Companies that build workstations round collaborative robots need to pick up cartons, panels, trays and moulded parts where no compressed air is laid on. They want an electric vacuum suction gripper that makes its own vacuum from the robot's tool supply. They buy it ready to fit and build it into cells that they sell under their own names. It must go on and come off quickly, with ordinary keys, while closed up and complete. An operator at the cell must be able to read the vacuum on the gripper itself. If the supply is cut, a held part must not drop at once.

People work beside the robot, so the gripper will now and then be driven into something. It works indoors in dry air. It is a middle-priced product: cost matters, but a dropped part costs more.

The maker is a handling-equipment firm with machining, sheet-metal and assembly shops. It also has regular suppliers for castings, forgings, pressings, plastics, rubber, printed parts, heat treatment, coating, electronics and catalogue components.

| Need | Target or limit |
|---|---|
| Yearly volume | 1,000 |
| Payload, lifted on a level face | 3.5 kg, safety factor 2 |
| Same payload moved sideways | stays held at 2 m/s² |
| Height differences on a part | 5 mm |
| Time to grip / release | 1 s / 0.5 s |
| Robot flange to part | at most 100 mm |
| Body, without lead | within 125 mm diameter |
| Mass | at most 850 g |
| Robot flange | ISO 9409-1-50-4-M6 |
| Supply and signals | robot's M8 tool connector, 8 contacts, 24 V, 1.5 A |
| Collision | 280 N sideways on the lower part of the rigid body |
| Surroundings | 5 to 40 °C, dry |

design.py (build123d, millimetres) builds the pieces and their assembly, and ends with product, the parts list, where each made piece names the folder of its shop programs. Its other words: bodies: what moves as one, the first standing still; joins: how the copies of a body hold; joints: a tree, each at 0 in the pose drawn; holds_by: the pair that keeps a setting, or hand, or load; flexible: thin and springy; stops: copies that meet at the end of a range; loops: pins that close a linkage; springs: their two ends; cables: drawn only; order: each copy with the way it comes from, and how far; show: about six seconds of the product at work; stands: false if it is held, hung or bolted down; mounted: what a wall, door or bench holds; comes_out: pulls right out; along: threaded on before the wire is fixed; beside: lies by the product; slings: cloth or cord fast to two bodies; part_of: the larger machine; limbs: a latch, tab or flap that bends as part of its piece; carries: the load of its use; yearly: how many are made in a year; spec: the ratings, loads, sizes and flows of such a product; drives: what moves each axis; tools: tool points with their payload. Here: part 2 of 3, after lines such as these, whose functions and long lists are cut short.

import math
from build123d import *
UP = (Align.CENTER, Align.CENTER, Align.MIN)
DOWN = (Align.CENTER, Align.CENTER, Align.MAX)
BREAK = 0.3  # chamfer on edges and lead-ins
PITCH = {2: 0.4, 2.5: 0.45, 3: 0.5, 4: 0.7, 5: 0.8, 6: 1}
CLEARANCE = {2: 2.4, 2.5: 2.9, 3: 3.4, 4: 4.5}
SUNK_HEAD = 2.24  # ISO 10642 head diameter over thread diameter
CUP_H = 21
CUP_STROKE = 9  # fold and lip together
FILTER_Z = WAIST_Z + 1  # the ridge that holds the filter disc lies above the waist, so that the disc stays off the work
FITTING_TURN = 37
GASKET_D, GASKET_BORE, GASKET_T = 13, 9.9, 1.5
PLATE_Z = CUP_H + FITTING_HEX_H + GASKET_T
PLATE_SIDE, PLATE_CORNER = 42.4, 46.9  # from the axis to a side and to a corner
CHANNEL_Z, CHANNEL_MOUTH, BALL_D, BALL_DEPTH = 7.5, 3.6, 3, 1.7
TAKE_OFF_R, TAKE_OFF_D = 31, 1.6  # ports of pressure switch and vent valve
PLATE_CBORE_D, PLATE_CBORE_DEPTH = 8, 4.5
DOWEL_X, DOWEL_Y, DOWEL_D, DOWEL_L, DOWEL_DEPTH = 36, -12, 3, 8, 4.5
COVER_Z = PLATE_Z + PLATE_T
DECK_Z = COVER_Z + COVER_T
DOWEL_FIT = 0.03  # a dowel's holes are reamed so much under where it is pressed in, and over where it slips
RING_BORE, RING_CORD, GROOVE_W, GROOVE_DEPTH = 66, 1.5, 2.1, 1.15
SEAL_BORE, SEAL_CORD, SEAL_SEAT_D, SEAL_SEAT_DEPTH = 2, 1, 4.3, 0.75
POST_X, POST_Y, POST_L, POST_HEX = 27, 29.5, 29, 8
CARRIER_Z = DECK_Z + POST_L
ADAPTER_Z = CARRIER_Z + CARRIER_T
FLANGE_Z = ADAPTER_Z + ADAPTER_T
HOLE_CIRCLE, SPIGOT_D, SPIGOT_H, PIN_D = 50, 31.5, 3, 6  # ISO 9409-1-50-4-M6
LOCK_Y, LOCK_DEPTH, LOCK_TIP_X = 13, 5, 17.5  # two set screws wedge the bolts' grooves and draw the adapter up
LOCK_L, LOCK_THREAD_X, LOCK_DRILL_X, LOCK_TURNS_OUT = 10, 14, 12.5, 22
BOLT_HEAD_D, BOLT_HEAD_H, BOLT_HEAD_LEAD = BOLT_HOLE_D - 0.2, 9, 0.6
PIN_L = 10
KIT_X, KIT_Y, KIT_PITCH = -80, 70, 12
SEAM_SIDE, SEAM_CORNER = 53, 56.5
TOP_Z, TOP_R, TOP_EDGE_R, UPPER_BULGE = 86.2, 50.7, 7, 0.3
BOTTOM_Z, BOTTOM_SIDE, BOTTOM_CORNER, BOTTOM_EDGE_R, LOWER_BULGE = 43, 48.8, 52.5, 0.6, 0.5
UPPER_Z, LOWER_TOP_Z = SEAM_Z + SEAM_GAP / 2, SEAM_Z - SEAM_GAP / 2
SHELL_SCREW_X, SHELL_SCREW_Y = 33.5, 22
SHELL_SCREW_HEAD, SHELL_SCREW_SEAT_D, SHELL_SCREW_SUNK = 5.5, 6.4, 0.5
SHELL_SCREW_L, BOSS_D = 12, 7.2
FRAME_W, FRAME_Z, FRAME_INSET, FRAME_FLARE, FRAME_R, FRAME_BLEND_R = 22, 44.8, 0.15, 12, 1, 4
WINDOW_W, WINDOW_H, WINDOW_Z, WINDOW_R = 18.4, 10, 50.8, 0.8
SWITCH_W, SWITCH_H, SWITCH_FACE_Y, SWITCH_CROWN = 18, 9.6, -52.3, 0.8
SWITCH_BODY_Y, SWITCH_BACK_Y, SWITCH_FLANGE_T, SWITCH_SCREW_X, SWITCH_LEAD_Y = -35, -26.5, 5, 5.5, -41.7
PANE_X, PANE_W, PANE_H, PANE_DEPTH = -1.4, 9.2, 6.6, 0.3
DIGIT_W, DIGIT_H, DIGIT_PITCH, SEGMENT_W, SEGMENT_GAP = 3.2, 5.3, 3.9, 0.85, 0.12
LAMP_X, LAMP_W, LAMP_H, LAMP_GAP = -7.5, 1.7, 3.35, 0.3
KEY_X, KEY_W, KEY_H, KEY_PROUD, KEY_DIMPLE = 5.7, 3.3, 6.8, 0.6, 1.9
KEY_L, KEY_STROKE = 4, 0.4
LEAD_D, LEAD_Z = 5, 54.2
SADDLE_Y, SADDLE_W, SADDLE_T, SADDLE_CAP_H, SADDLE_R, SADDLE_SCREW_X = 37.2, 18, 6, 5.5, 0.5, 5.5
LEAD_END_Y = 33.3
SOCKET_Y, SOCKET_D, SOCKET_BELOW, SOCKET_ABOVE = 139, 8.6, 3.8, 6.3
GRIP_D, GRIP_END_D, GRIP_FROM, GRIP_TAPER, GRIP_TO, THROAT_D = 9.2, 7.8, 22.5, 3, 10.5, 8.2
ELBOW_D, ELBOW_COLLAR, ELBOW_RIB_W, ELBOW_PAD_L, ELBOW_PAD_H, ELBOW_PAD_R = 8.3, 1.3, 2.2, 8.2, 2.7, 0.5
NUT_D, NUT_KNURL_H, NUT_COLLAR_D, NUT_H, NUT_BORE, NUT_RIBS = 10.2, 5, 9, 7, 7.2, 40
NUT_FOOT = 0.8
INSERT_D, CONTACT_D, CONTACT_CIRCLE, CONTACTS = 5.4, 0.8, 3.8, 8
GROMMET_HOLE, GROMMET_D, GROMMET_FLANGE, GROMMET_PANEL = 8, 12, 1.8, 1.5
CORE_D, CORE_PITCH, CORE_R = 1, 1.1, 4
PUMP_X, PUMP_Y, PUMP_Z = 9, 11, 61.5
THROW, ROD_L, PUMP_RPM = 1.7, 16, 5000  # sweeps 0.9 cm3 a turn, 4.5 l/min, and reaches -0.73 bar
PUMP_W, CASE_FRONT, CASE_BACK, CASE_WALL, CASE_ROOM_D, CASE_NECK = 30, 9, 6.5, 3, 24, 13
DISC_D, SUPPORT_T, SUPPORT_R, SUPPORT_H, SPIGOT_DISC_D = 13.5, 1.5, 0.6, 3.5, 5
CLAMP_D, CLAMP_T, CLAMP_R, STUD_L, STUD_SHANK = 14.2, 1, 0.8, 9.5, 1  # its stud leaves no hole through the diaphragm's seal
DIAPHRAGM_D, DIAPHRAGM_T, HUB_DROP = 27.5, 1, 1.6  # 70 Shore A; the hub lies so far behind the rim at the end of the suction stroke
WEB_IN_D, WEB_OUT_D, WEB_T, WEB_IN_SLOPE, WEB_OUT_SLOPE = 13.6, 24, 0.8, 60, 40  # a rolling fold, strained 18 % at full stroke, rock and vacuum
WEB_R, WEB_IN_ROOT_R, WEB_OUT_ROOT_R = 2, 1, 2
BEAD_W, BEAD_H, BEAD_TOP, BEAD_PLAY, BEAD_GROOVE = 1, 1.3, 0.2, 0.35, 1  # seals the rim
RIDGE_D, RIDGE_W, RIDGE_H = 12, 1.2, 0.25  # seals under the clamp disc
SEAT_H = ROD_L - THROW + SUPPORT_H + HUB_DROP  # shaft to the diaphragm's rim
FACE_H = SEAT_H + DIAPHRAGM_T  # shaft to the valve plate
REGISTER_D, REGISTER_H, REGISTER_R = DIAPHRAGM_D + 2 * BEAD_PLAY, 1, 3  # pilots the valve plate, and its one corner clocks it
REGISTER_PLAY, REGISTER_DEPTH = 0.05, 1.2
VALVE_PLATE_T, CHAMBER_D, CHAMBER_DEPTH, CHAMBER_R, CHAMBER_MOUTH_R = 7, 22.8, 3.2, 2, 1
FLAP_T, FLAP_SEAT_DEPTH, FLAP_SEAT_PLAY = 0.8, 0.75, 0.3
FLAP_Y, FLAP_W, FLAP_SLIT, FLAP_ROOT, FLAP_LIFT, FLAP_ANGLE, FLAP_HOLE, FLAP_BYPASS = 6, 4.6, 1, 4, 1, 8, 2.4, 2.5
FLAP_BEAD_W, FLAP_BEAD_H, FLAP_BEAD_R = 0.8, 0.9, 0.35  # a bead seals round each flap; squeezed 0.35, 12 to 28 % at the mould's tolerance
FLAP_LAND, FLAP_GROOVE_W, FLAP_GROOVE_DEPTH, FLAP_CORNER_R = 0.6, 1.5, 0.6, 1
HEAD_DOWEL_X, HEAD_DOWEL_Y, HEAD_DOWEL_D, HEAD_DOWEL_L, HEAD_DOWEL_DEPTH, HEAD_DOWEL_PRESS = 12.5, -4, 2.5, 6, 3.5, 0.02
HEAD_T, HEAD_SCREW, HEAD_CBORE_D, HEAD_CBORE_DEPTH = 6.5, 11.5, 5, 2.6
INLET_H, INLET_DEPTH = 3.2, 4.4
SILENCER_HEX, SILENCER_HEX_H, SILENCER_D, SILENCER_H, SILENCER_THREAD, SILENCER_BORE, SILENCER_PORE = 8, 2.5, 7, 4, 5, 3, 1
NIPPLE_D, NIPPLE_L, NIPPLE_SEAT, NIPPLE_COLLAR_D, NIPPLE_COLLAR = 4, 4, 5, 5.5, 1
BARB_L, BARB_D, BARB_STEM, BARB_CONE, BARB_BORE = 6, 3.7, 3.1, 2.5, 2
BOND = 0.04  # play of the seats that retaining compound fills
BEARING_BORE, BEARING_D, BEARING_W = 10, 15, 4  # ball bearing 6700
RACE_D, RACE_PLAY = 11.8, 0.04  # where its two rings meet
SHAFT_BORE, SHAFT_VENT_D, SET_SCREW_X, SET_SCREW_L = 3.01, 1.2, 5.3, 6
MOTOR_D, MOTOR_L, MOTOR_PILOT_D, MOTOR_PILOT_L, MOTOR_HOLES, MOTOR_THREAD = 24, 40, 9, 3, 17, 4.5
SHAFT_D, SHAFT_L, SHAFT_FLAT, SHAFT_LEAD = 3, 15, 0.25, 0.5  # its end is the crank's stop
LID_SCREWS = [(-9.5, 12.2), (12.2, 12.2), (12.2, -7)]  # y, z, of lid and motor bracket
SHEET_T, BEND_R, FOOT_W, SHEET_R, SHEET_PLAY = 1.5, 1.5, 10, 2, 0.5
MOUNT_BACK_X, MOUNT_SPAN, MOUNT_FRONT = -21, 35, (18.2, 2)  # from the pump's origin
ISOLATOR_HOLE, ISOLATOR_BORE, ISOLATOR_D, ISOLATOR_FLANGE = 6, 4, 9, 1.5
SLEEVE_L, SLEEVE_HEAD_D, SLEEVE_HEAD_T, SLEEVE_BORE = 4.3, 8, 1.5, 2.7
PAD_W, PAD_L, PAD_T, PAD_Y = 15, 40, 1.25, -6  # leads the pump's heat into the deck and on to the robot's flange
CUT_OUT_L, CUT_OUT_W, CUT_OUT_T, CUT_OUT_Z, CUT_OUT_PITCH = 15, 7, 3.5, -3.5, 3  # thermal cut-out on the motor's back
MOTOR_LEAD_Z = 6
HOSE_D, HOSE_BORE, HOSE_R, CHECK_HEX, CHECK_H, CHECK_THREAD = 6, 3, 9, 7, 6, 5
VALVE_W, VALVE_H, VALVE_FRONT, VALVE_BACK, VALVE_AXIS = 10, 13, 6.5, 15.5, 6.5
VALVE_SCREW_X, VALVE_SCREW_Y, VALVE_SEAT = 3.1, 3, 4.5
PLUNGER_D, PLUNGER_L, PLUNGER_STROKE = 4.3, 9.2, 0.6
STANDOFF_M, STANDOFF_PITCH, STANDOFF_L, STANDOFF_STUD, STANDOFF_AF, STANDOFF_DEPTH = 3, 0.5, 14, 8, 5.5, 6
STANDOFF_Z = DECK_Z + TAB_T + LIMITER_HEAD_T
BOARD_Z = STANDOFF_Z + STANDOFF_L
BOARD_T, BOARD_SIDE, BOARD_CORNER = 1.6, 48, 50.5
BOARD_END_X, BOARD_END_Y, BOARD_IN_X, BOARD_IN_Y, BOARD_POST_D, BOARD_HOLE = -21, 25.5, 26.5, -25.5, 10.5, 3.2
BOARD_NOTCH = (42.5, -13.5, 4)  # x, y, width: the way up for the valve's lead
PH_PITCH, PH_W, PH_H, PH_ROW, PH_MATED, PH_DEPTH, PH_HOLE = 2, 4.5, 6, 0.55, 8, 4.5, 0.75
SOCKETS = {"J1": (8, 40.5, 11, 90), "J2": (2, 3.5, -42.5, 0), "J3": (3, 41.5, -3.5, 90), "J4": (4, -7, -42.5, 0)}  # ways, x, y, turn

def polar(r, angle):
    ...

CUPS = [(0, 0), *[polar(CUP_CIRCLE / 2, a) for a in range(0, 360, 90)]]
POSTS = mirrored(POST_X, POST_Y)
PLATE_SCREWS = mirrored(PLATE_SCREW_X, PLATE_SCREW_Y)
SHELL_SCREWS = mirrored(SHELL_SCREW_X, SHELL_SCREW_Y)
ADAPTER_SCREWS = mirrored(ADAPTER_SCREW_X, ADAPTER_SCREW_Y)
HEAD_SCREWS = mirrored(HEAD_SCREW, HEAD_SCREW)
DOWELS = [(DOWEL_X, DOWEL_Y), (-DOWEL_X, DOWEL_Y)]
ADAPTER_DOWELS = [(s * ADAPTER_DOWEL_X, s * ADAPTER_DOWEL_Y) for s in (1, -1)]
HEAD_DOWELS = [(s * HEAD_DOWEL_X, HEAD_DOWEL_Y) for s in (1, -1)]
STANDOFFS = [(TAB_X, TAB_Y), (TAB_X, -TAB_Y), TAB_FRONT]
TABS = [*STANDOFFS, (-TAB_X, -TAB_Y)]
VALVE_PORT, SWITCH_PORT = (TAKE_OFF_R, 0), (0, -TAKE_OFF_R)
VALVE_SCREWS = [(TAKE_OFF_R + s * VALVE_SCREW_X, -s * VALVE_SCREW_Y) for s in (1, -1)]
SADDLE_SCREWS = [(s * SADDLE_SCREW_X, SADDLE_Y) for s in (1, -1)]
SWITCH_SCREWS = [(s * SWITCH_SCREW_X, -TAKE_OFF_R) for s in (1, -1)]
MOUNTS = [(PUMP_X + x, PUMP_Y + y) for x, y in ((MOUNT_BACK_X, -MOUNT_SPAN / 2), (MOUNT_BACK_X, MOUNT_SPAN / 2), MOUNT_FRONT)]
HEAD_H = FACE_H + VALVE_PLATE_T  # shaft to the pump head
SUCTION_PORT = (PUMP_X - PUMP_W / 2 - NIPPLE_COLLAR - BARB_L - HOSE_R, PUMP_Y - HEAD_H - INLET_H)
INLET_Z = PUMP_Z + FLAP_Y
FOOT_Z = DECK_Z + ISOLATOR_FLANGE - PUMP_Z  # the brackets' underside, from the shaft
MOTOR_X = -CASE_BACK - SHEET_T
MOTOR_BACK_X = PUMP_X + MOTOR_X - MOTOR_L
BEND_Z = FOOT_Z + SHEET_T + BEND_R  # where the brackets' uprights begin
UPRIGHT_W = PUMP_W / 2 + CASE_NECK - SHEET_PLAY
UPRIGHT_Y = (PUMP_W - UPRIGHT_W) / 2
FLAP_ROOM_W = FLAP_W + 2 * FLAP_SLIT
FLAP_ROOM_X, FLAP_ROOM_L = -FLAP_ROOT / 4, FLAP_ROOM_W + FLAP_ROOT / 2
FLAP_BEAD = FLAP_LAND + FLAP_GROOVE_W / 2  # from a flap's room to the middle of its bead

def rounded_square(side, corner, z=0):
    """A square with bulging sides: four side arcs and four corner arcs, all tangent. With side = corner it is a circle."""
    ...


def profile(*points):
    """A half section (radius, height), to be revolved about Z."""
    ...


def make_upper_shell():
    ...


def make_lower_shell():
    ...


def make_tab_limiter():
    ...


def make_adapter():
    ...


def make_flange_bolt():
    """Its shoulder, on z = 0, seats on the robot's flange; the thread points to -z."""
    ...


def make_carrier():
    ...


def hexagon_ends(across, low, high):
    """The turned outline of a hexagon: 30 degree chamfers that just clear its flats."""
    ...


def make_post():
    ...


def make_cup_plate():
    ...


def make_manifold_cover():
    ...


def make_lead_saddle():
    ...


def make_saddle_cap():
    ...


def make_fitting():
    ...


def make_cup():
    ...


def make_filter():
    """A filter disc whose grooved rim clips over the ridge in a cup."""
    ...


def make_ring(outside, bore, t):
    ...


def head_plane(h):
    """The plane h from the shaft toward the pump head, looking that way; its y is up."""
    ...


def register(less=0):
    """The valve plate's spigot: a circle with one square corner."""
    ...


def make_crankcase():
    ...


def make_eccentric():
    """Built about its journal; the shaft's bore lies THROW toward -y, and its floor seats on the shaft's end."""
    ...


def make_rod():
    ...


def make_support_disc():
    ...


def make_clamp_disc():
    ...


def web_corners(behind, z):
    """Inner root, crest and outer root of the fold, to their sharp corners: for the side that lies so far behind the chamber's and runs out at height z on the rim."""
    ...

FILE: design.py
def diaphragm_section():
    """At the end of the suction stroke, the rim's seat on z = 0."""
    hole, rim, hub = SPIGOT_DISC_D / 2, DIAPHRAGM_D / 2, DIAPHRAGM_T - HUB_DROP
    front, back = web_corners(0, DIAPHRAGM_T), web_corners(WEB_T, 0)
    top = DIAPHRAGM_T + BEAD_TOP
    bead = [(rim - BEAD_W, 0), (rim - BEAD_W, -BEAD_H), (rim, -BEAD_H), (rim, top), (rim - BEAD_W + BEAD_TOP, top), (rim - BEAD_W, DIAPHRAGM_T)]
    ridge = [(RIDGE_D / 2 - inward, hub + up) for inward, up in ((0, 0), (RIDGE_H, RIDGE_H), (RIDGE_W - RIDGE_H, RIDGE_H), (RIDGE_W, 0))]
    with BuildSketch(Plane.XZ) as section:
        Polygon((hole, -HUB_DROP), *back, *bead, *front[::-1], *ridge, (hole, hub), align=None)
        for corner, r in zip(front + back, (CLAMP_R, WEB_R, CHAMBER_MOUTH_R, WEB_IN_ROOT_R, WEB_R - WEB_T, WEB_OUT_ROOT_R)):
            fillet(section.vertices().sort_by_distance(corner)[0], r)
    return section.sketch


def make_diaphragm():
    with BuildPart() as diaphragm:
        revolve(diaphragm_section(), Axis.Z)
    return diaphragm.part


def flap_sheet_outline(more=0):
    more += FLAP_LAND + FLAP_GROOVE_W
    with BuildSketch() as outline:
        with Locations((FLAP_ROOM_X, 0)):
            RectangleRounded(FLAP_ROOM_L + 2 * more, FLAP_ROOM_W + 2 * (FLAP_Y + more), FLAP_CORNER_R + more)
    return outline.sketch


def flap_surround(y, more):
    """A D that lies so far outside a flap's room; it lets the sheet go in one way only."""
    r = FLAP_ROOM_W / 2 + more
    with BuildSketch() as outline:
        with Locations((0, y)):
            Circle(r)
            Rectangle(r - 2 * FLAP_ROOM_X, 2 * r, align=(Align.MAX, Align.CENTER))
        fillet(outline.vertices().group_by(Axis.X)[0], FLAP_CORNER_R + more)
    return outline.sketch


def flap_seals(width):
    """Two bands of that width along the beads."""
    with BuildSketch() as bands:
        for y in (FLAP_Y, -FLAP_Y):
            add(flap_surround(y, FLAP_BEAD + width / 2))
            add(flap_surround(y, FLAP_BEAD - width / 2), mode=Mode.SUBTRACT)
    return bands.sketch


def flap_pocket(y):
    """The room that a flap lifts into."""
    with BuildSketch() as outline:
        with Locations((FLAP_ROOM_X, y)):
            SlotOverall(FLAP_ROOM_L, FLAP_ROOM_W)
    return outline.sketch


def make_valve_plate():
    floor = VALVE_PLATE_T - FLAP_SEAT_DEPTH
    with BuildPart() as plate:
        extrude(register(REGISTER_PLAY), amount=REGISTER_H)
        chamfer(plate.edges().group_by(Axis.Z)[0], BREAK)
        with Locations((0, 0, REGISTER_H)):
            Box(PUMP_W, PUMP_W, VALVE_PLATE_T - REGISTER_H, align=UP)
        Cylinder(CHAMBER_D / 2, CHAMBER_DEPTH, align=UP, mode=Mode.SUBTRACT)
        mouth, crown = plate.edges().filter_by(GeomType.CIRCLE).filter_by(lambda e: e.is_closed).sort_by(Axis.Z)
        fillet(crown, CHAMBER_R)
        fillet(mouth, CHAMBER_MOUTH_R)
        extrude(Pos(0, 0, floor) * flap_sheet_outline(FLAP_SEAT_PLAY), amount=FLAP_SEAT_DEPTH, mode=Mode.SUBTRACT)
        extrude(Pos(0, 0, floor) * flap_pocket(FLAP_Y), amount=-FLAP_LIFT, mode=Mode.SUBTRACT)
        extrude(Pos(0, 0, floor) * flap_seals(FLAP_GROOVE_W), amount=-FLAP_GROOVE_DEPTH, mode=Mode.SUBTRACT)
        with Locations(*[(x, y, VALVE_PLATE_T) for x, y in HEAD_DOWELS]):
            CounterSinkHole((HEAD_DOWEL_D - HEAD_DOWEL_PRESS) / 2, HEAD_DOWEL_D / 2 + BREAK, HEAD_DOWEL_DEPTH, 90)
        with Locations((-FLAP_BYPASS, FLAP_Y), (0, -FLAP_Y)):  # inlet behind its flap, outlet seat
            Hole(FLAP_HOLE / 2)
        with Locations(*HEAD_SCREWS):
            Hole(CLEARANCE[2.5] / 2)
    return plate.part


def make_flap_sheet():
    with BuildPart() as sheet:
        with BuildSketch():
            add(flap_sheet_outline())
            with Locations((0, FLAP_Y), (0, -FLAP_Y)):
                for width, mode in ((FLAP_ROOM_W, Mode.SUBTRACT), (FLAP_W, Mode.ADD)):
                    Circle(width / 2, mode=mode)
                    Rectangle(FLAP_ROOT, width, align=(Align.MAX, Align.CENTER), mode=mode)
        extrude(amount=FLAP_T)
        extrude(flap_seals(FLAP_BEAD_W), amount=-FLAP_BEAD_H)
        fillet(sheet.edges().group_by(Axis.Z)[0], FLAP_BEAD_R)
    return sheet.part


def make_pump_head():
    with BuildPart() as head:
        Box(PUMP_W, PUMP_W, HEAD_T, align=UP)
        with Locations(*[(x, y, HEAD_T) for x, y in HEAD_SCREWS]):
            CounterBoreHole(CLEARANCE[2.5] / 2, HEAD_CBORE_D / 2, HEAD_CBORE_DEPTH, HEAD_T)
        with Locations((0, FLAP_Y)):  # inlet seat
            Cylinder(FLAP_HOLE / 2, INLET_DEPTH, align=UP, mode=Mode.SUBTRACT)
        with Locations(Location((-PUMP_W / 2, FLAP_Y, INLET_H), (0, -90, 0))):
            CounterSinkHole(NIPPLE_D / 2, NIPPLE_D / 2 + BREAK, NIPPLE_SEAT, 90)
            Hole(BARB_BORE / 2, PUMP_W / 2)
        extrude(flap_pocket(-FLAP_Y), amount=FLAP_LIFT, mode=Mode.SUBTRACT)
        with Locations((-FLAP_BYPASS, -FLAP_Y)):  # M5 for the silencer
            Hole(5 / 2)
        with Locations(*[Location((x, y, 0), (180, 0, 0)) for x, y in HEAD_DOWELS]):
            CounterSinkHole((HEAD_DOWEL_D + DOWEL_FIT) / 2, HEAD_DOWEL_D / 2 + BREAK, HEAD_DOWEL_DEPTH, 90)
    return head.part


def barb(z):
    """The outline of a tail for 3 mm hose, from its root at z to its tip."""
    return [(BARB_STEM / 2, z), (BARB_STEM / 2, z + BARB_L - BARB_CONE), (BARB_D / 2, z + BARB_L - BARB_CONE), (HOSE_BORE / 2 - 0.1, z + BARB_L)]


def make_nipple():
    r = (NIPPLE_D - BOND) / 2
    with BuildPart() as nipple:
        shank = [(r - BREAK, -NIPPLE_L), (r, BREAK - NIPPLE_L), (r, 0), (NIPPLE_COLLAR_D / 2, 0), (NIPPLE_COLLAR_D / 2, NIPPLE_COLLAR)]
        revolve(profile((0, -NIPPLE_L), *shank, *barb(NIPPLE_COLLAR), (0, NIPPLE_COLLAR + BARB_L)), Axis.Z)
        Hole(BARB_BORE / 2)
    return nipple.part


def bent_foot(x, way, width, middle):
    """The bend at the foot of an upright sheet whose inner face lies at x; the foot runs toward way (1 or -1) in x."""
    with BuildPart() as bend:
        with BuildSketch(Plane.XZ.offset(-middle)):
            with Locations((x + way * BEND_R, BEND_Z)):
                Circle(BEND_R + SHEET_T)
                Circle(BEND_R, mode=Mode.SUBTRACT)
                Rectangle(FOOT_W, FOOT_W, align=(Align.MAX if way > 0 else Align.MIN, Align.MAX), mode=Mode.INTERSECT)
        extrude(amount=width / 2, both=True)
    return bend.part


def motor_bracket_upright():
    with BuildSketch() as outline:
        with Locations((UPRIGHT_Y, BEND_Z)):
            Rectangle(UPRIGHT_W, PUMP_W / 2 - BEND_Z, align=(Align.CENTER, Align.MIN))
        fillet(outline.vertices().group_by(Axis.Y)[-1], SHEET_R)
        with Locations(*LID_SCREWS):
            Circle(CLEARANCE[2] / 2, mode=Mode.SUBTRACT)
        Circle(MOTOR_PILOT_D / 2 + 0.15, mode=Mode.SUBTRACT)
        with PolarLocations(MOTOR_HOLES / 2, 2):
            Circle(CLEARANCE[2.5] / 2, mode=Mode.SUBTRACT)
    return outline.sketch


def motor_bracket_foot():
    with BuildSketch() as outline:
        with Locations((MOUNT_BACK_X, 0)):
            SlotCenterToCenter(MOUNT_SPAN, FOOT_W, rotation=90)
            with Locations((0, UPRIGHT_Y)):
                Rectangle(MOTOR_X - BEND_R - MOUNT_BACK_X, UPRIGHT_W, align=(Align.MIN, Align.CENTER))
            with GridLocations(0, MOUNT_SPAN, 1, 2):
                Circle(ISOLATOR_HOLE / 2, mode=Mode.SUBTRACT)
        fillet([v for v in outline.vertices() if abs(v.X - MOUNT_BACK_X - FOOT_W / 2) < 0.01 and abs(v.Y - UPRIGHT_Y) < UPRIGHT_W / 2 + 0.01], SHEET_R / 2)
    return outline.sketch


def make_motor_bracket():
    with BuildPart() as bracket:
        extrude(Plane.YZ.offset(MOTOR_X) * motor_bracket_upright(), amount=SHEET_T)
        add(bent_foot(MOTOR_X, -1, UPRIGHT_W, UPRIGHT_Y))
        extrude(Pos(0, 0, FOOT_Z) * motor_bracket_foot(), amount=SHEET_T)
    return bracket.part


def crankcase_lid_upright():
    with BuildSketch() as outline:
        with Locations((UPRIGHT_Y, BEND_Z + 1)):
            Rectangle(UPRIGHT_W, PUMP_W / 2 - BEND_Z - 1, align=(Align.CENTER, Align.MIN))
        fillet(outline.vertices(), SHEET_R)
        with Locations((MOUNT_FRONT[1], BEND_Z)):
            Rectangle(FOOT_W, 2, align=(Align.CENTER, Align.MIN))
        with Locations(*LID_SCREWS):
            Circle(CLEARANCE[2] / 2, mode=Mode.SUBTRACT)
    return outline.sketch


def crankcase_lid_foot():
    with BuildSketch() as outline:
        with Locations(MOUNT_FRONT):
            Circle(FOOT_W / 2)
            Rectangle(MOUNT_FRONT[0] - CASE_FRONT - SHEET_T - BEND_R, FOOT_W, align=(Align.MAX, Align.CENTER))
            Circle(ISOLATOR_HOLE / 2, mode=Mode.SUBTRACT)
    return outline.sketch


def make_crankcase_lid():
    with BuildPart() as lid:
        extrude(Plane.YZ.offset(CASE_FRONT) * crankcase_lid_upright(), amount=SHEET_T)
        add(bent_foot(CASE_FRONT + SHEET_T, 1, FOOT_W, MOUNT_FRONT[1]))
        extrude(Pos(0, 0, FOOT_Z) * crankcase_lid_foot(), amount=SHEET_T)
    return lid.part


def make_isolator_sleeve():
    with BuildPart() as sleeve:
        Cylinder(ISOLATOR_BORE / 2, SLEEVE_L, align=UP)
        chamfer(sleeve.edges().group_by(Axis.Z)[0], BREAK)
        with Locations((0, 0, SLEEVE_L)):
            Cylinder(SLEEVE_HEAD_D / 2, SLEEVE_HEAD_T, align=UP)
        Hole(SLEEVE_BORE / 2)
    return sleeve.part


def board_outline():
    with BuildSketch() as outline:
        add(rounded_square(BOARD_SIDE, BOARD_CORNER))
        with Locations((BOARD_END_X, BOARD_END_Y)):
            Rectangle(2 * BOARD_CORNER, 2 * BOARD_CORNER, align=(Align.MIN, Align.MAX), mode=Mode.INTERSECT)
        with Locations((BOARD_IN_X, BOARD_IN_Y)):
            Rectangle(2 * BOARD_CORNER, 2 * BOARD_CORNER, align=(Align.MAX, Align.MIN), mode=Mode.SUBTRACT)
        with Locations((POST_X, POST_Y), (POST_X, -POST_Y)):
            Circle(BOARD_POST_D / 2, mode=Mode.SUBTRACT)
        with Locations(Location((POST_X, -POST_Y), 135)):  # lets the board slide out past the post
            Rectangle(2 * BOARD_POST_D, BOARD_POST_D, align=(Align.MIN, Align.CENTER), mode=Mode.SUBTRACT)
        with Locations((BOARD_NOTCH[0] + BOARD_NOTCH[2], BOARD_NOTCH[1])):
            SlotCenterToCenter(2 * BOARD_NOTCH[2], BOARD_NOTCH[2], mode=Mode.SUBTRACT)
    return outline.sketch


def socket_pins(ways):
    return [(PH_PITCH * (k - (ways - 1) / 2), 0) for k in range(ways)]


def socket_place(name, z=0):
    _, x, y, turn = SOCKETS[name]
    return Location((x, y, z), turn)


def make_board():
    with BuildPart() as board:
        extrude(board_outline(), amount=BOARD_T)
        with Locations(*STANDOFFS):
            Hole(BOARD_HOLE / 2)
        for name, (ways, *_) in SOCKETS.items():
            with Locations(socket_place(name)), Locations(*socket_pins(ways)):
                Hole(PH_HOLE / 2)
    return board.part


# ---------------------------------------------------------------- bought units


def make_motor_stator():
    """Brushless motor with its commutation built in; the shaft points along +z from the face at z = 0."""
    with BuildPart() as stator:
        Cylinder(MOTOR_D / 2, MOTOR_L, align=DOWN)
        chamfer(stator.edges().filter_by(GeomType.CIRCLE), 0.5)
        Cylinder(MOTOR_PILOT_D / 2 - 0.015, MOTOR_PILOT_L, align=UP)
        chamfer(stator.edges().group_by(Axis.Z)[-1], BREAK)
        with Locations((0, 0, -MOTOR_L / 2)):
            Cylinder(MOTOR_D / 4 + 0.3, MOTOR_L - 12, mode=Mode.SUBTRACT)
        with Locations((0, 0, MOTOR_PILOT_L)):
            Hole(SHAFT_D / 2 + 0.02, MOTOR_L)
        with PolarLocations(MOTOR_HOLES / 2, 2, start_angle=90):
            Cylinder(2.5 / 2, MOTOR_THREAD, align=DOWN, mode=Mode.SUBTRACT)
    return stator.part


def make_motor_rotor():
    with BuildPart() as rotor:
        with Locations((0, 0, SHAFT_L)):
            Cylinder(SHAFT_D / 2, SHAFT_L + MOTOR_L - 4, align=DOWN)
        chamfer(rotor.edges().group_by(Axis.Z)[-1], SHAFT_LEAD)
        with Locations((0, 0, -MOTOR_L / 2)):
            Cylinder(MOTOR_D / 4, MOTOR_L - 12.2)
        with Locations((SHAFT_FLAT - SHAFT_D / 2, 0, SHAFT_L)):
            Box(1, SHAFT_D, 6, align=(Align.MAX, Align.CENTER, Align.MAX), mode=Mode.SUBTRACT)
    return rotor.part


def make_cut_out():
    """A bimetal switch in a flat case; its back lies on z = 0, its two leads leave toward -y."""
    with BuildPart() as case:
        Box(CUT_OUT_W, CUT_OUT_L, CUT_OUT_T, align=UP)
        fillet(case.edges().filter_by(Axis.Y), CUT_OUT_T / 4)
    return case.part


def make_heat_pad():
    with BuildPart() as pad:
        Box(PAD_W, PAD_L, PAD_T, align=UP)
    return pad.part


def make_check_valve():
    """A non-return valve in an M5 hose fitting; it lets air pass from the thread to the hose only."""
    with BuildPart() as valve:  # with the sealing ring under its hexagon
        revolve(profile((0, -CHECK_THREAD), (5 / 2 - BREAK, -CHECK_THREAD), (5 / 2, BREAK - CHECK_THREAD), (5 / 2, 0), *hexagon_ends(CHECK_HEX, 0, CHECK_H), *barb(CHECK_H), (0, CHECK_H + BARB_L)), Axis.Z)
        with BuildSketch():
            RegularPolygon(CHECK_HEX / 2, 6, major_radius=False)
        extrude(amount=CHECK_H + BARB_L, both=True, mode=Mode.INTERSECT)
        Hole(BARB_BORE / 2)
    return valve.part


def make_silencer():
    """Sintered bronze on a brass body with an M5 thread."""
    with BuildPart() as silencer:
        dome = [(SILENCER_D / 2, SILENCER_HEX_H), (SILENCER_D / 2 - 0.5, SILENCER_H), (0, SILENCER_H)]
        revolve(profile((0, -SILENCER_THREAD), (5 / 2 - BREAK, -SILENCER_THREAD), (5 / 2, BREAK - SILENCER_THREAD), (5 / 2, 0), *hexagon_ends(SILENCER_HEX, 0, SILENCER_HEX_H), *dome), Axis.Z)
        with BuildSketch():
            RegularPolygon(SILENCER_HEX / 2, 6, major_radius=False)
        extrude(amount=SILENCER_THREAD, both=True, mode=Mode.INTERSECT)
        with Locations(Location((0, 0, -SILENCER_THREAD), (180, 0, 0))):
            Hole(SILENCER_BORE / 2, SILENCER_THREAD + SILENCER_HEX_H)
        with Locations((0, 0, SILENCER_H)), PolarLocations(SILENCER_BORE / 2 - 0.6, 4):  # its pores
            Hole(SILENCER_PORE / 2, SILENCER_H)
    return silencer.part


def make_hose():
    """From the check valve's tail, at the origin, up and over to the pump's nipple."""
    rise = INLET_Z - DECK_Z - CHECK_H
    with BuildPart() as hose:
        with BuildLine(Plane.XZ) as path:
            FilletPolyline((0, 0.2), (0, rise), (HOSE_R + BARB_L - 0.2, rise), radius=HOSE_R)
        with BuildSketch(Plane.XY.offset(0.2)):
            Circle(HOSE_D / 2)
            Circle(HOSE_BORE / 2, mode=Mode.SUBTRACT)
        sweep(path=path.line)
    return hose.part


def make_valve_body():
    """Two-way solenoid valve for a flange; its port is at the origin, its coil toward -y."""
    with BuildPart() as body:
        with Locations((0, VALVE_FRONT)):
            Box(VALVE_W, VALVE_FRONT + VALVE_BACK, VALVE_H, align=(Align.CENTER, Align.MAX, Align.MIN))
        fillet(body.edges().filter_by(Axis.Z), 0.5)
        Cylinder(TAKE_OFF_D / 2, VALVE_AXIS + TAKE_OFF_D, align=UP, mode=Mode.SUBTRACT)
        with Locations(Plane.XZ), Locations((0, VALVE_AXIS)):
            Cylinder(TAKE_OFF_D / 2 - 0.05, VALVE_SEAT, align=UP, mode=Mode.SUBTRACT)
            with Locations((0, 0, VALVE_SEAT)):
                Cylinder(PLUNGER_D / 2 + 0.04, PLUNGER_L + PLUNGER_STROKE, align=UP, mode=Mode.SUBTRACT)
        with Locations((0, -VALVE_SEAT - 1, VALVE_AXIS)):
            Cylinder(TAKE_OFF_D / 2, VALVE_H, align=UP, mode=Mode.SUBTRACT)  # open to the air
        with Locations(*[(x - TAKE_OFF_R, y) for x, y in VALVE_SCREWS]):
            Hole(2.2 / 2)
    return body.part


def make_valve_plunger():
    with BuildPart() as plunger:
        revolve(profile((0, 0), (1.4, 0), (1.4, 2), (PLUNGER_D / 2, 2), (PLUNGER_D / 2, PLUNGER_L), (0, PLUNGER_L)), Axis.Z)
    return plunger.part


def crowned(depth):
    """All that lies behind the switch's crowned face, moved back by depth. The face's middle is the origin; it looks toward -y."""
    half = SWITCH_H / 2
    with BuildPart() as behind:
        with BuildSketch(Plane.YZ):
            with BuildLine():
                ThreePointArc((depth + SWITCH_CROWN, -half), (depth, 0), (depth + SWITCH_CROWN, half))
                Polyline((depth + SWITCH_CROWN, half), (-SWITCH_FACE_Y, half), (-SWITCH_FACE_Y, -half), (depth + SWITCH_CROWN, -half))
            make_face()
        extrude(amount=SWITCH_W / 2, both=True)
    return behind.part


def display_faces():
    """Two seven-segment digits and two lamps."""
    w, h, s, g = DIGIT_W / 2, DIGIT_H / 2, SEGMENT_W, SEGMENT_GAP
    with BuildSketch() as faces:
        with Locations(*[(PANE_X + k * DIGIT_PITCH / 2, 0) for k in (1, -1)]):
            Polygon((g - w + 0.2, 0), (s - w + g, -s / 2), (w - s - g, -s / 2), (w - g - 0.2, 0), (w - s - g, s / 2), (s - w + g, s / 2), align=None)
            for up in (1, -1):
                Polygon(*[(x, up * y) for x, y in ((2 * g - w, h), (s - w + 2 * g, h - s), (w - s - 2 * g, h - s), (w - 2 * g, h))][::up], align=None)
                for side in (1, -1):
                    Polygon(*[(side * x, up * y) for x, y in ((w, g), (w, h - g), (w - s, h - s - g), (w - s, s / 2 + 2 * g))][:: up * side], align=None)
        with Locations(*[(LAMP_X, up * (LAMP_H + LAMP_GAP) / 2) for up in (1, -1)]):
            Rectangle(LAMP_W, LAMP_H)
    return faces.sketch


def pane():
    with BuildPart() as recess:
        with Locations((PANE_X, 0, 0)):
            Box(PANE_W, 2 * KEY_L, PANE_H)
        add(crowned(PANE_DEPTH), mode=Mode.SUBTRACT)
    return recess.part


def make_switch_display():
    """The light guides of digits and lamps on their common back."""
    with BuildPart() as display:
        extrude(Plane.XZ * display_faces(), amount=-2)
        with Locations(((LAMP_X - LAMP_W / 2 + PANE_X + PANE_W / 2) / 2, 2, 0)):
            Box(PANE_X + PANE_W / 2 - LAMP_X + LAMP_W / 2, 1, 2 * LAMP_H + LAMP_GAP, align=(Align.CENTER, Align.MIN, Align.CENTER))
        add(crowned(0), mode=Mode.INTERSECT)
        add(pane(), mode=Mode.SUBTRACT)
    return display.part


def make_switch_body():
    deck = DECK_Z - WINDOW_Z
    with BuildPart() as body:
        with BuildSketch(Plane.XZ):
            RectangleRounded(SWITCH_W, SWITCH_H, WINDOW_R)
        extrude(amount=SWITCH_FACE_Y - SWITCH_BODY_Y)
        add(crowned(0), mode=Mode.INTERSECT)
        add(pane(), mode=Mode.SUBTRACT)
        add(make_switch_display(), mode=Mode.SUBTRACT)
        with BuildSketch(Plane.XZ):
            with Locations((KEY_X, 0)):
                RectangleRounded(KEY_W + 0.2, KEY_H + 0.2, 0.5)
        extrude(amount=-KEY_L - KEY_STROKE, mode=Mode.SUBTRACT)
        with Locations((KEY_X, KEY_L - 1, 0)):  # room for the key's collar
            Box(KEY_W + 1.2, 1 + KEY_STROKE, KEY_H + 1.2, align=(Align.CENTER, Align.MIN, Align.CENTER), mode=Mode.SUBTRACT)
        with Locations((0, SWITCH_BACK_Y - SWITCH_FACE_Y, deck)):  # its flange
            Box(SWITCH_W - 2, SWITCH_BACK_Y - SWITCH_BODY_Y + 3, SWITCH_FLANGE_T, align=(Align.CENTER, Align.MAX, Align.MIN))
        with Locations((0, -TAKE_OFF_R - SWITCH_FACE_Y, deck)):
            Cylinder(TAKE_OFF_D / 2, SWITCH_FLANGE_T / 2, align=UP, mode=Mode.SUBTRACT)
            with GridLocations(2 * SWITCH_SCREW_X, 0, 2, 1):
                Hole(2.2 / 2)
    return body.part


def make_switch_key():
    with BuildPart() as key:
        with BuildSketch(Plane.XZ.offset(-KEY_L)):
            with Locations((KEY_X, 0)):
                RectangleRounded(KEY_W, KEY_H, 0.4)
        extrude(amount=2 * KEY_L)
        add(crowned(-KEY_PROUD), mode=Mode.INTERSECT)
        with Locations((KEY_X, KEY_L - 1, 0)):
            Box(KEY_W + 1, 1, KEY_H + 1, align=(Align.CENTER, Align.MIN, Align.CENTER))
        with Locations((KEY_X, -KEY_PROUD - KEY_DIMPLE + 0.25, 0)):
            Sphere(KEY_DIMPLE, mode=Mode.SUBTRACT)
    return key.part


def make_lead():
    """The tool lead and its moulded socket. The origin is where their axes cross; the cable runs toward -y."""
    top = SOCKET_ABOVE + NUT_H
    with BuildPart() as lead:
        with Locations(Plane.XZ):
            Cylinder(THROAT_D / 2, GRIP_TO, align=UP)
        with BuildSketch(Plane.YZ):  # a pad on each side
            RectangleRounded(ELBOW_PAD_L, ELBOW_PAD_H, ELBOW_PAD_R, align=(Align.MAX, Align.CENTER))
        extrude(amount=SOCKET_D / 2 + 0.05, both=True)
        for length, height in ((GRIP_TO, SOCKET_D / 2), (SOCKET_D / 2 - 0.1, SOCKET_ABOVE - ELBOW_COLLAR)):  # a rib in the elbow
            Box(ELBOW_RIB_W, length, height, align=(Align.CENTER, Align.MAX, Align.MIN))
        with BuildPart(mode=Mode.PRIVATE) as grip:
            revolve(profile((0, GRIP_TO - 1), (THROAT_D / 2, GRIP_TO - 1), (GRIP_D / 2, GRIP_TO), (GRIP_D / 2, GRIP_FROM - GRIP_TAPER), (GRIP_END_D / 2, GRIP_FROM), (LEAD_D / 2, GRIP_FROM), (LEAD_D / 2, SOCKET_Y - LEAD_END_Y), (0, SOCKET_Y - LEAD_END_Y)), Axis.Z)
        with Locations(Plane.XZ):
            add(grip.part)
        neck = [(3.2, SOCKET_ABOVE), (3.2, SOCKET_ABOVE + 1.1), (3.55, SOCKET_ABOVE + 1.1), (3.55, SOCKET_ABOVE + 2), (INSERT_D / 2, SOCKET_ABOVE + 2)]  # holds the nut
        collar = [(ELBOW_D / 2, SOCKET_ABOVE - ELBOW_COLLAR), (SOCKET_D / 2, SOCKET_ABOVE - ELBOW_COLLAR), (SOCKET_D / 2, SOCKET_ABOVE)]
        revolve(profile((0, -SOCKET_BELOW), (ELBOW_D / 2 - 0.4, -SOCKET_BELOW), (ELBOW_D / 2, 0.4 - SOCKET_BELOW), *collar, *neck, (INSERT_D / 2, top - 0.3), (0, top - 0.3)), Axis.Z)
        with Locations((0, 0, top)):
            Hole(CONTACT_D / 2, 4)
            with PolarLocations(CONTACT_CIRCLE / 2, CONTACTS - 1):
                Hole(CONTACT_D / 2, 4)
    return lead.part


def make_coupling_nut():
    with BuildPart() as nut:
        shoulder = [(NUT_COLLAR_D / 2, 0.05), (NUT_COLLAR_D / 2, NUT_FOOT), (NUT_D / 2, NUT_FOOT + 0.4), (NUT_D / 2, NUT_KNURL_H - 0.1), (NUT_COLLAR_D / 2, NUT_KNURL_H + 0.2)]
        revolve(profile((3.25, 0.05), *shoulder, (NUT_COLLAR_D / 2, NUT_H - 0.2), (NUT_COLLAR_D / 2 - 0.2, NUT_H), (NUT_BORE / 2 + 0.3, NUT_H), (NUT_BORE / 2, NUT_H - 0.3), (NUT_BORE / 2, 1.05), (3.25, 1.05)), Axis.Z)
        with BuildSketch():
            with PolarLocations(NUT_D / 2, NUT_RIBS):
                Rectangle(0.4, 0.4, rotation=45)
        extrude(amount=NUT_H, mode=Mode.SUBTRACT)
    return nut.part


def make_grommet(hole, bore, d, flange, panel):
    with BuildPart() as grommet:
        with Locations((0, 0, flange / 2), (0, 0, panel + 1.5 * flange)):
            Cylinder(d / 2, flange)
        fillet(grommet.edges().filter_by(GeomType.CIRCLE), 0.4 * flange)
        Cylinder(hole / 2, panel + 2 * flange, align=UP)
        Hole(bore / 2)
    return grommet.part

def make_socket(ways):
    with BuildPart() as socket:
        with Locations((0, -PH_ROW)):
            Box(PH_PITCH * ways + 1.9, PH_W, PH_H, align=UP)
        with Locations((0, -PH_ROW, PH_H)):
            Box(PH_PITCH * ways + 0.9, PH_W - 1, PH_DEPTH, align=DOWN, mode=Mode.SUBTRACT)
            Box(PH_PITCH * ways - 3, PH_W, PH_DEPTH, align=(Align.CENTER, Align.MIN, Align.MAX), mode=Mode.SUBTRACT)  # keyway
        with Locations(*socket_pins(ways)):
            Cylinder(0.32, 3.4, align=DOWN)
    return socket.part


def make_plug(ways):
    with BuildPart() as plug:
        with Locations((0, -PH_ROW, PH_H)):
            Box(PH_PITCH * ways + 1.8, PH_W, PH_MATED - PH_H, align=UP)
            Box(PH_PITCH * ways + 0.94, PH_W - 1, PH_DEPTH, align=DOWN)
            Box(PH_PITCH * ways - 3.2, PH_W / 2, PH_DEPTH, align=(Align.CENTER, Align.MIN, Align.MAX))  # key
    return plug.part


def make_standoff():
    with BuildPart() as standoff:
        Cylinder(0.59 * STANDOFF_AF, STANDOFF_L, align=UP)
        chamfer(standoff.edges().filter_by(GeomType.CIRCLE), 0.08 * STANDOFF_AF)  # turned ends, which cut the hexagon's corners
        with BuildSketch():
            RegularPolygon(STANDOFF_AF / 2, 6, major_radius=False, rotation=30)
        extrude(amount=STANDOFF_L, mode=Mode.INTERSECT)
        with Locations((0, 0, STANDOFF_L)):
            Cylinder(STANDOFF_M / 2, STANDOFF_DEPTH, align=DOWN, mode=Mode.SUBTRACT)
        Cylinder(STANDOFF_M / 2 - 0.65 * STANDOFF_PITCH, 1.5 * STANDOFF_PITCH, align=DOWN)  # undercut
        with Locations((0, 0, -1.5 * STANDOFF_PITCH)):
            Cylinder(STANDOFF_M / 2, STANDOFF_STUD - 1.5 * STANDOFF_PITCH, align=DOWN)
        chamfer(standoff.edges().group_by(Axis.Z)[0], 0.6 * STANDOFF_PITCH)
    return standoff.part


def make_screw(d, length, head, key):
    """A socket screw with that head outline, or a set screw without one. The shank points to -z."""
    lead = 0.12 * d
    with BuildPart() as screw:
        revolve(profile((0, -length), (d / 2 - lead, -length), (d / 2, lead - length), *head, (0, head[-1][1])), Axis.Z)
        with BuildSketch(Plane.XY.offset(head[-1][1])):
            RegularPolygon(key / 2, 6, major_radius=False)
        extrude(amount=-0.44 * d, mode=Mode.SUBTRACT)
    return screw.part


def make_cap_screw(d, length):
    head, key = {2: (3.8, 1.5), 2.5: (4.5, 2), 4: (7, 3)}[d]  # ISO 4762
    return make_screw(d, length, [(d / 2, 0), (head / 2, 0), (head / 2, 0.9 * d), (head / 2 - 0.1 * d, d)], key)


def make_button_screw(d, length):
    head, high, key = {2.5: (4.7, 1.4, 1.5), 3: (5.7, 1.65, 2), 4: (7.6, 2.2, 2.5)}[d]  # ISO 7380
    return make_screw(d, length, [(d / 2, 0), (head / 2, 0), (head / 2, 0.15 * high), (0.42 * head, 0.6 * high), (0.27 * head, high)], key)


def make_sunk_screw(d, length, key):
    rim = d * SUNK_HEAD / 2  # ISO 10642
    return make_screw(d, length, [(d / 2, d / 2 - rim), (rim, 0)], key)


def make_lock_screw():
    with BuildPart() as screw:  # ISO 4027, cone point
        add(make_screw(4, LOCK_L, [(2, -BREAK), (2 - BREAK, 0)], 2))
        revolve(profile((0, -LOCK_L), (0.5, -LOCK_L), (2.5, 2 - LOCK_L), (2.5, 0), (0, 0)), Axis.Z, mode=Mode.INTERSECT)
    return screw.part


def make_shell_screw():
    rim = SHELL_SCREW_HEAD / 2
    with BuildPart() as screw:  # ISO 14581, hexalobular socket T10
        revolve(profile((0, -SHELL_SCREW_L), (1.5 - BREAK, -SHELL_SCREW_L), (1.5, BREAK - SHELL_SCREW_L), (1.5, 1.35 - rim), (rim, -0.15), (rim, 0), (0, 0)), Axis.Z)
        with BuildSketch() as socket:
            Circle(1.4)
            with PolarLocations(1.55, 6):
                Circle(0.54, mode=Mode.SUBTRACT)
        extrude(amount=-0.9, mode=Mode.SUBTRACT)
    return screw.part


def make_dowel(d, length):
    with BuildPart() as dowel:
        Cylinder(d / 2, length, align=UP)
        chamfer(dowel.edges().filter_by(GeomType.CIRCLE), BREAK)
    return dowel.part


def make_ball():
    with BuildPart() as ball:
        Sphere(BALL_D / 2)
    return ball.part


def make_o_ring(bore, cord):
    with BuildPart() as ring:
        Torus((bore + cord) / 2, cord / 2)
    return ring.part


if __name__ == "__main__":
    pump = Pos(PUMP_X, PUMP_Y, PUMP_Z)
    along_x, flipped = Rot(0, 90, 0), Rot(180, 0, 0)
    crank_pin = pump * Pos(0, THROW, 0)
    motor = pump * Pos(MOTOR_X, 0, 0) * along_x
    display, saddle = Pos(0, SWITCH_FACE_Y, WINDOW_Z), Pos(0, SADDLE_Y + SADDLE_T / 2, LEAD_Z) * Rot(90, 0, 0)
    ball, dowel, post, fitting, cup, cup_filter, standoff = make_ball(), make_dowel(DOWEL_D, DOWEL_L), make_post(), make_fitting(), make_cup(), make_filter(), make_standoff()
    gasket, port_seal = make_ring(GASKET_D, GASKET_BORE, GASKET_T), make_o_ring(SEAL_BORE, SEAL_CORD)
    isolator, sleeve = make_grommet(ISOLATOR_HOLE, ISOLATOR_BORE, ISOLATOR_D, ISOLATOR_FLANGE, SHEET_T), make_isolator_sleeve()
    lock_screw, shell_screw, flange_bolt, limiter = make_lock_screw(), make_shell_screw(), make_flange_bolt(), make_tab_limiter()

    def toward_head(h, x=0, z=0):
        return pump * Location(head_plane(h)) * Pos(x, z)

    assembly = Compound(children=[
        Pos(0, 0, ADAPTER_Z) * make_adapter(),  # Adapter-1
        *[Rot(0, 0, a) * Pos(LOCK_TIP_X + LOCK_L, -LOCK_Y, FLANGE_Z - LOCK_DEPTH) * along_x * lock_screw for a in (0, 180)],  # Lock screw
        *[Pos(KIT_X + k * KIT_PITCH, KIT_Y, BOLT_HEAD_H) * flipped * flange_bolt for k in (0, 1)],  # Flange bolt
        Pos(KIT_X, KIT_Y + KIT_PITCH, PIN_D / 2) * along_x * make_dowel(PIN_D, PIN_L),  # Flange pin-1
        *[Pos(x, y, ADAPTER_Z + DOWEL_DEPTH) * flipped * dowel for x, y in ADAPTER_DOWELS],  # Adapter dowel
        Pos(0, 0, CARRIER_Z) * make_carrier(),  # Carrier-1
        *[Pos(x, y, CARRIER_Z) * flipped * make_sunk_screw(3, 10, 2) for x, y in ADAPTER_SCREWS],  # Adapter screw
        *[Pos(x, y, DECK_Z) * post for x, y in POSTS],  # Post
        *[Pos(x, y, ADAPTER_Z) * make_button_screw(4, 10) for x, y in POSTS],  # Carrier screw
        Pos(0, 0, UPPER_Z) * make_upper_shell(),  # Upper shell-1
        *[Pos(x, y, TOP_Z - SHELL_SCREW_SUNK) * shell_screw for x, y in SHELL_SCREWS],  # Shell screw
        Pos(0, 0, BOTTOM_Z) * make_lower_shell(),  # Lower shell-1
        *[Pos(x, y, DECK_Z) * limiter for x, y in TABS],  # Tab limiter
        Pos(*TABS[-1], STANDOFF_Z) * make_button_screw(3, 8),  # Tab screw-1
        Pos(0, 0, COVER_Z) * make_manifold_cover(),  # Manifold cover-1
        Pos(0, 0, COVER_Z + GROOVE_DEPTH / 2) * make_o_ring(RING_BORE, RING_CORD),  # Manifold O-ring-1
        Pos(0, 0, PLATE_Z) * make_cup_plate(),  # Cup plate-1
        *[Pos(*polar(PLATE_SIDE - BALL_DEPTH, a), PLATE_Z + CHANNEL_Z) * ball for a in range(0, 360, 90)],  # Ball plug
        *[Pos(x, y, COVER_Z - DOWEL_DEPTH) * dowel for x, y in DOWELS],  # Dowel
        *[Pos(x, y, PLATE_Z + PLATE_CBORE_DEPTH) * flipped * make_cap_screw(4, 12) for x, y in PLATE_SCREWS],  # Plate screw
        *[Pos(x, y, PLATE_Z - GASKET_T) * gasket for x, y in CUPS],  # Cup gasket
        *[Location((x, y, CUP_H), FITTING_TURN) * fitting for x, y in CUPS],  # Cup fitting
        *[Pos(x, y, 0) * cup for x, y in CUPS],  # Bellows cup
        *[Pos(x, y, FILTER_Z) * cup_filter for x, y in CUPS],  # Filter disc
        pump * make_crankcase(),  # Crankcase-1
        pump * make_motor_bracket(),  # Motor bracket-1
        pump * make_crankcase_lid(),  # Crankcase lid-1
        *[pump * Pos(CASE_FRONT + SHEET_T, y, z) * along_x * make_cap_screw(2, 6) for y, z in LID_SCREWS],  # Lid screw
        motor * make_motor_stator(),  # Motor stator-1
        motor * make_motor_rotor(),  # Motor rotor-1
        Pos(MOTOR_BACK_X, PUMP_Y, PUMP_Z + CUT_OUT_Z) * Rot(0, -90, 0) * make_cut_out(),  # Thermal cut-out-1
        *[pump * Pos(-CASE_BACK, s * MOTOR_HOLES / 2, 0) * along_x * make_button_screw(2.5, 5) for s in (1, -1)],  # Motor screw
        *[pump * Pos(MOTOR_X, y, z) * along_x * flipped * make_cap_screw(2, 6) for y, z in LID_SCREWS],  # Bracket screw
        crank_pin * along_x * make_eccentric(),  # Eccentric-1
        pump * Pos(SET_SCREW_X, 0, SHAFT_D / 2 - SHAFT_FLAT + SET_SCREW_L) * make_screw(3, SET_SCREW_L, [(3 / 2, 0)], 1.5),  # Set screw-1
        crank_pin * Pos(-BEARING_W / 2, 0, 0) * along_x * make_ring(RACE_D, BEARING_BORE, BEARING_W),  # Bearing inner ring-1
        crank_pin * Pos(-BEARING_W / 2, 0, 0) * along_x * make_ring(BEARING_D, RACE_D + RACE_PLAY, BEARING_W),  # Bearing outer ring-1
        crank_pin * along_x * make_rod(),  # Connecting rod-1
        toward_head(ROD_L - THROW) * make_support_disc(),  # Support disc-1
        toward_head(SEAT_H) * make_diaphragm(),  # Diaphragm-1
        toward_head(FACE_H - HUB_DROP) * make_clamp_disc(),  # Clamp disc-1
        toward_head(FACE_H) * make_valve_plate(),  # Valve plate-1
        *[toward_head(HEAD_H - HEAD_DOWEL_DEPTH, x, z) * make_dowel(HEAD_DOWEL_D, HEAD_DOWEL_L) for x, z in HEAD_DOWELS],  # Head dowel
        toward_head(HEAD_H - (FLAP_SEAT_DEPTH + FLAP_T) / 2) * make_flap_sheet(),  # Flap sheet-1
        toward_head(HEAD_H) * make_pump_head(),  # Pump head-1
        *[toward_head(HEAD_H + HEAD_T - HEAD_CBORE_DEPTH, x, z) * make_cap_screw(2.5, 16) for x, z in HEAD_SCREWS],  # Head screw
        toward_head(HEAD_H + HEAD_T, -FLAP_BYPASS, -FLAP_Y) * make_silencer(),  # Silencer-1
        toward_head(HEAD_H + INLET_H, -PUMP_W / 2, FLAP_Y) * Rot(0, -90, 0) * make_nipple(),  # Inlet nipple-1
        *[Pos(x, y, DECK_Z) * isolator for x, y in MOUNTS],  # Isolator
        *[Pos(x, y, DECK_Z) * sleeve for x, y in MOUNTS],  # Isolator sleeve
        *[Pos(x, y, DECK_Z + SLEEVE_L + SLEEVE_HEAD_T) * make_button_screw(2.5, 10) for x, y in MOUNTS],  # Mount screw
        Pos(PUMP_X + (CASE_FRONT - CASE_BACK) / 2, PUMP_Y + PAD_Y, DECK_Z) * make_heat_pad(),  # Heat pad-1
        Pos(*SUCTION_PORT, DECK_Z) * make_check_valve(),  # Check valve-1
        Pos(*SUCTION_PORT, DECK_Z + CHECK_H) * make_hose(),  # Suction hose-1
        *[Pos(x, y, DECK_Z - SEAL_SEAT_DEPTH / 2) * port_seal for x, y in (VALVE_PORT, SWITCH_PORT)],  # Port O-ring
        Pos(*VALVE_PORT, DECK_Z) * make_valve_body(),  # Vent valve-1
        Pos(TAKE_OFF_R, -VALVE_SEAT, DECK_Z + VALVE_AXIS) * Rot(90, 0, 0) * make_valve_plunger(),  # Vent plunger-1
        *[Pos(x, y, DECK_Z + VALVE_H) * make_cap_screw(2, 16) for x, y in VALVE_SCREWS],  # Valve screw
        display * make_switch_body(),  # Pressure switch-1
        display * make_switch_display(),  # Switch display-1
        display * make_switch_key(),  # Switch key-1
        *[Pos(x, y, DECK_Z + SWITCH_FLANGE_T) * make_cap_screw(2, 8) for x, y in SWITCH_SCREWS],  # Switch screw
        *[Pos(x, y, STANDOFF_Z) * standoff for x, y in STANDOFFS],  # Standoff
        Pos(0, 0, BOARD_Z) * make_board(),  # Control board-1
        *[Pos(x, y, BOARD_Z + BOARD_T) * make_button_screw(3, 6) for x, y in STANDOFFS],  # Board screw
        socket_place("J1", BOARD_Z + BOARD_T) * make_socket(8),  # Lead socket-1
        socket_place("J2", BOARD_Z + BOARD_T) * make_socket(2),  # Motor socket-1
        socket_place("J3", BOARD_Z + BOARD_T) * make_socket(3),  # Valve socket-1
        socket_place("J4", BOARD_Z + BOARD_T) * make_socket(4),  # Switch socket-1
        socket_place("J1", BOARD_Z + BOARD_T) * make_plug(8),  # Lead plug-1
        socket_place("J2", BOARD_Z + BOARD_T) * make_plug(2),  # Motor plug-1
        socket_place("J3", BOARD_Z + BOARD_T) * make_plug(3),  # Valve plug-1
        socket_place("J4", BOARD_Z + BOARD_T) * make_plug(4),  # Switch plug-1
        Pos(0, SOCKET_Y, LEAD_Z) * make_lead(),  # Tool lead-1
        Pos(0, SOCKET_Y, LEAD_Z + SOCKET_ABOVE) * make_coupling_nut(),  # Coupling nut-1
        Pos(0, SEAM_SIDE - FRAME_INSET + GROMMET_FLANGE, LEAD_Z) * Rot(90, 0, 0) * make_grommet(GROMMET_HOLE, LEAD_D, GROMMET_D, GROMMET_FLANGE, GROMMET_PANEL),  # Lead grommet-1
        saddle * make_lead_saddle(),  # Lead saddle-1
        saddle * Rot(0, 0, 180) * make_saddle_cap(),  # Saddle cap-1
        *[Pos(x, y, LEAD_Z + SADDLE_CAP_H) * make_button_screw(3, 20) for x, y in SADDLE_SCREWS],  # Saddle screw
    ])


def at(x, y, z):
    return [round(v, 3) for v in (x, y, z)]


def copies(name, count):
    return [f"{name}-{k + 1}" for k in range(count)]


def put(names, way=(0, 0, 1), travel=40):
    return {"put": names, "from": list(way), "travel": travel}


def made(folder, material, finish):
    return {"folder": folder, "material": material, "finish": finish}


def thread(male, d, start, end, pitch=None):
    return {"male": male, "d": d, "pitch": pitch or PITCH[d], "from": at(*start), "to": at(*end)}


def pin(name, k):
    """Where the wire of way k leaves that socket's plug."""
    return at(*(socket_place(name, BOARD_Z + BOARD_T + PH_MATED) * Pos(*socket_pins(SOCKETS[name][0])[k])).position)


def wire(colour, *points):
    return {"d": CORE_D, "finish": f"{colour} plastic", "through": [["frame", at(*p), list(way)] for p, way in points]}


def into_plug(name, way, heading, level=0):
    """A core's last bend: it arrives level along heading and turns down into that way of the plug."""
    x, y, z = pin(name, way)
    r = CORE_R + level
    return ((x - r * heading[0], y - r * heading[1], z + r), heading), ((x, y, z), MINUS_Z)


def lead_core(k, colour):
    """One of the lead's eight cores: from the jacket's end along the wall, behind the post, and down into J1."""
    x, z = polar(LEAD_D / 2 - CORE_D, 45 * k)
    side, level = CORE_PITCH * (k % 2), CORE_PITCH * (k // 2)
    route = [
        ((x, LEAD_END_Y, LEAD_Z + z), MINUS_Y), ((5.5 + x, 27.9 + side / 2, LEAD_Z + z + 1), (1, 0, 0.3)), ((16, 32 + side, 58.5 + level), (1, 0.8, 0.5)),
        ((POST_X, POST_Y + 7 + side, 63.5 + level), (1, 0, 0.4)), ((36.5 + side, 31, 70.5 + level), (0.6, -1, 0.8)),
    ]
    if k > 1:
        route.append(((SOCKETS["J1"][1] + side, SHELL_SCREW_Y + 1, 76 + level), (0, -1, 0.1)))
    return wire(colour, *route, *into_plug("J1", 7 - k, MINUS_Y, level))


def cut_out_end(side):
    """Where the upper (1) or lower (-1) lead leaves the thermal cut-out."""
    return MOTOR_BACK_X - CUT_OUT_T / 2, PUMP_Y - CUT_OUT_L / 2, PUMP_Z + CUT_OUT_Z + side * CUT_OUT_PITCH / 2


def motor_link():
    """The motor's plus, from its back round into the thermal cut-out."""
    x, y, z = cut_out_end(1)
    top = PUMP_Z + MOTOR_LEAD_Z
    return wire("red", ((MOTOR_BACK_X, PUMP_Y, top), MINUS_X), ((MOTOR_BACK_X - CORE_R, PUMP_Y - CORE_R, top), MINUS_Y), ((x - 1, y - CORE_R - 1, (top + z) / 2), MINUS_Z), ((x, y, z), Y))


def motor_core(k, colour):
    """The plus from the thermal cut-out or the minus from the motor's back: along the wall and outside the post, over the board and down into J2."""
    level, top = CORE_PITCH * k, PUMP_Z + MOTOR_LEAD_Z + CORE_PITCH
    start = [((MOTOR_BACK_X, PUMP_Y, top), MINUS_X), ((MOTOR_BACK_X - CORE_R - CORE_PITCH, PUMP_Y - CORE_R - CORE_PITCH, top), MINUS_Y)] if k else [(cut_out_end(-1), MINUS_Y)]
    route = [*start, ((-41, -24, 65 + level), (0.35, -1, 0.15)), ((-POST_X, -POST_Y - 8, 68.5 + level), (1, -0.3, 0.2)), ((-12, -38.5, 74.5 + level), (1, -0.1, 0.4))]
    return wire(colour, *route, *into_plug("J2", k, X, level))


def valve_core(k, colour):
    """From the valve's coil, up through the board's notch and down into an outer way of J3."""
    x, y = BOARD_NOTCH[0], BOARD_NOTCH[1] - CORE_PITCH * k
    route = [((TAKE_OFF_R + VALVE_W / 2, y, DECK_Z + VALVE_AXIS), X), ((x, y, DECK_Z + VALVE_H), Z), ((x, y, BOARD_Z + BOARD_T + PH_MATED), Z)]
    return wire(colour, *route, *into_plug("J3", 2 * k, Y, CORE_PITCH * k))


def switch_core(k, colour):
    """From the pressure switch's side, round the board's end and down into J4."""
    y = SWITCH_LEAD_Y + CORE_PITCH * (k - 1.5)
    route = [((-SWITCH_W / 2, y, WINDOW_Z), MINUS_X), ((-17, y, WINDOW_Z + 1), (-1, 0, 0.35)), ((BOARD_END_X - 2, y, BOARD_Z), Z), ((BOARD_END_X, y, 72 + k), (0.5, 0, 1))]
    return wire(colour, *route, *into_plug("J4", k, X, CORE_PITCH * k))


def pump_stroke(k):
    """Half a turn of the pump: odd strokes blow the chamber out, even ones draw air from the cups, which fold."""
    out = k % 2
    folded = {name: round(CUP_STROKE * (k - out) / SHOW_STROKES, 2) for name in BELLOWS}
    return {"move": {"pump shaft": 180 * k, "outlet flap": FLAP_ANGLE * out, "inlet flap": FLAP_ANGLE * (1 - out), **folded}, "seconds": 0.4, "steady": True}


PAYLOAD = 3.5  # kg
SHOW_STROKES = 8
LOCK_IN = round(360 * (LOCK_DRILL_X - LOCK_TIP_X) / PITCH[4])  # degrees to the floor of the hole, with no bolt in the way
X, Y, Z = (1, 0, 0), (0, 1, 0), (0, 0, 1)
MINUS_X, MINUS_Y, MINUS_Z = (-1, 0, 0), (0, -1, 0), (0, 0, -1)
ALUMINIUM, STRONG_ALUMINIUM, SHEET, BRASS = "aluminium 6061-T6", "aluminium 7075-T6", "aluminium 5052-H32", "brass C360"
BOLT_STEEL = "alloy steel 42CrMo4"
SHELL_PLASTIC, CUP_RUBBER, DIAPHRAGM_RUBBER = "PC-ABS", "rubber NBR", "rubber EPDM"
MOTOR = "brushless DC motor 24 x 40, 24 V 8.4 W, 5000 rpm, 16 mNm, built-in commutation, current limit 1.3 A, shaft 3"
MOTOR_RATED, MOTOR_PEAK = 0.016, 0.05
BEARING = "ball bearing 6700-ZZ 10 x 15 x 4"
VALVE = "solenoid valve 2/2, 10 mm wide, 24 V 1 W, closed at rest, orifice 1.5, flange"
SWITCH = "vacuum switch 0 to -1 bar, 24 V 0.4 W, PNP, two-digit display, flange"
LEAD = "tool lead M8 x 1, 8 contacts, angled socket, 30 V 1.5 A, PUR 8 x 0.14 mm2"
PLUGS = {"J1": "Lead", "J2": "Motor", "J3": "Valve", "J4": "Switch"}
BELLOWS = [f"bellows {k + 1}" for k in range(len(CUPS))]
KIT = [*copies("Flange bolt", 2), "Flange pin-1"]
PUMP_ROTOR = ["Motor rotor-1", "Eccentric-1", "Set screw-1", "Bearing inner ring-1"]
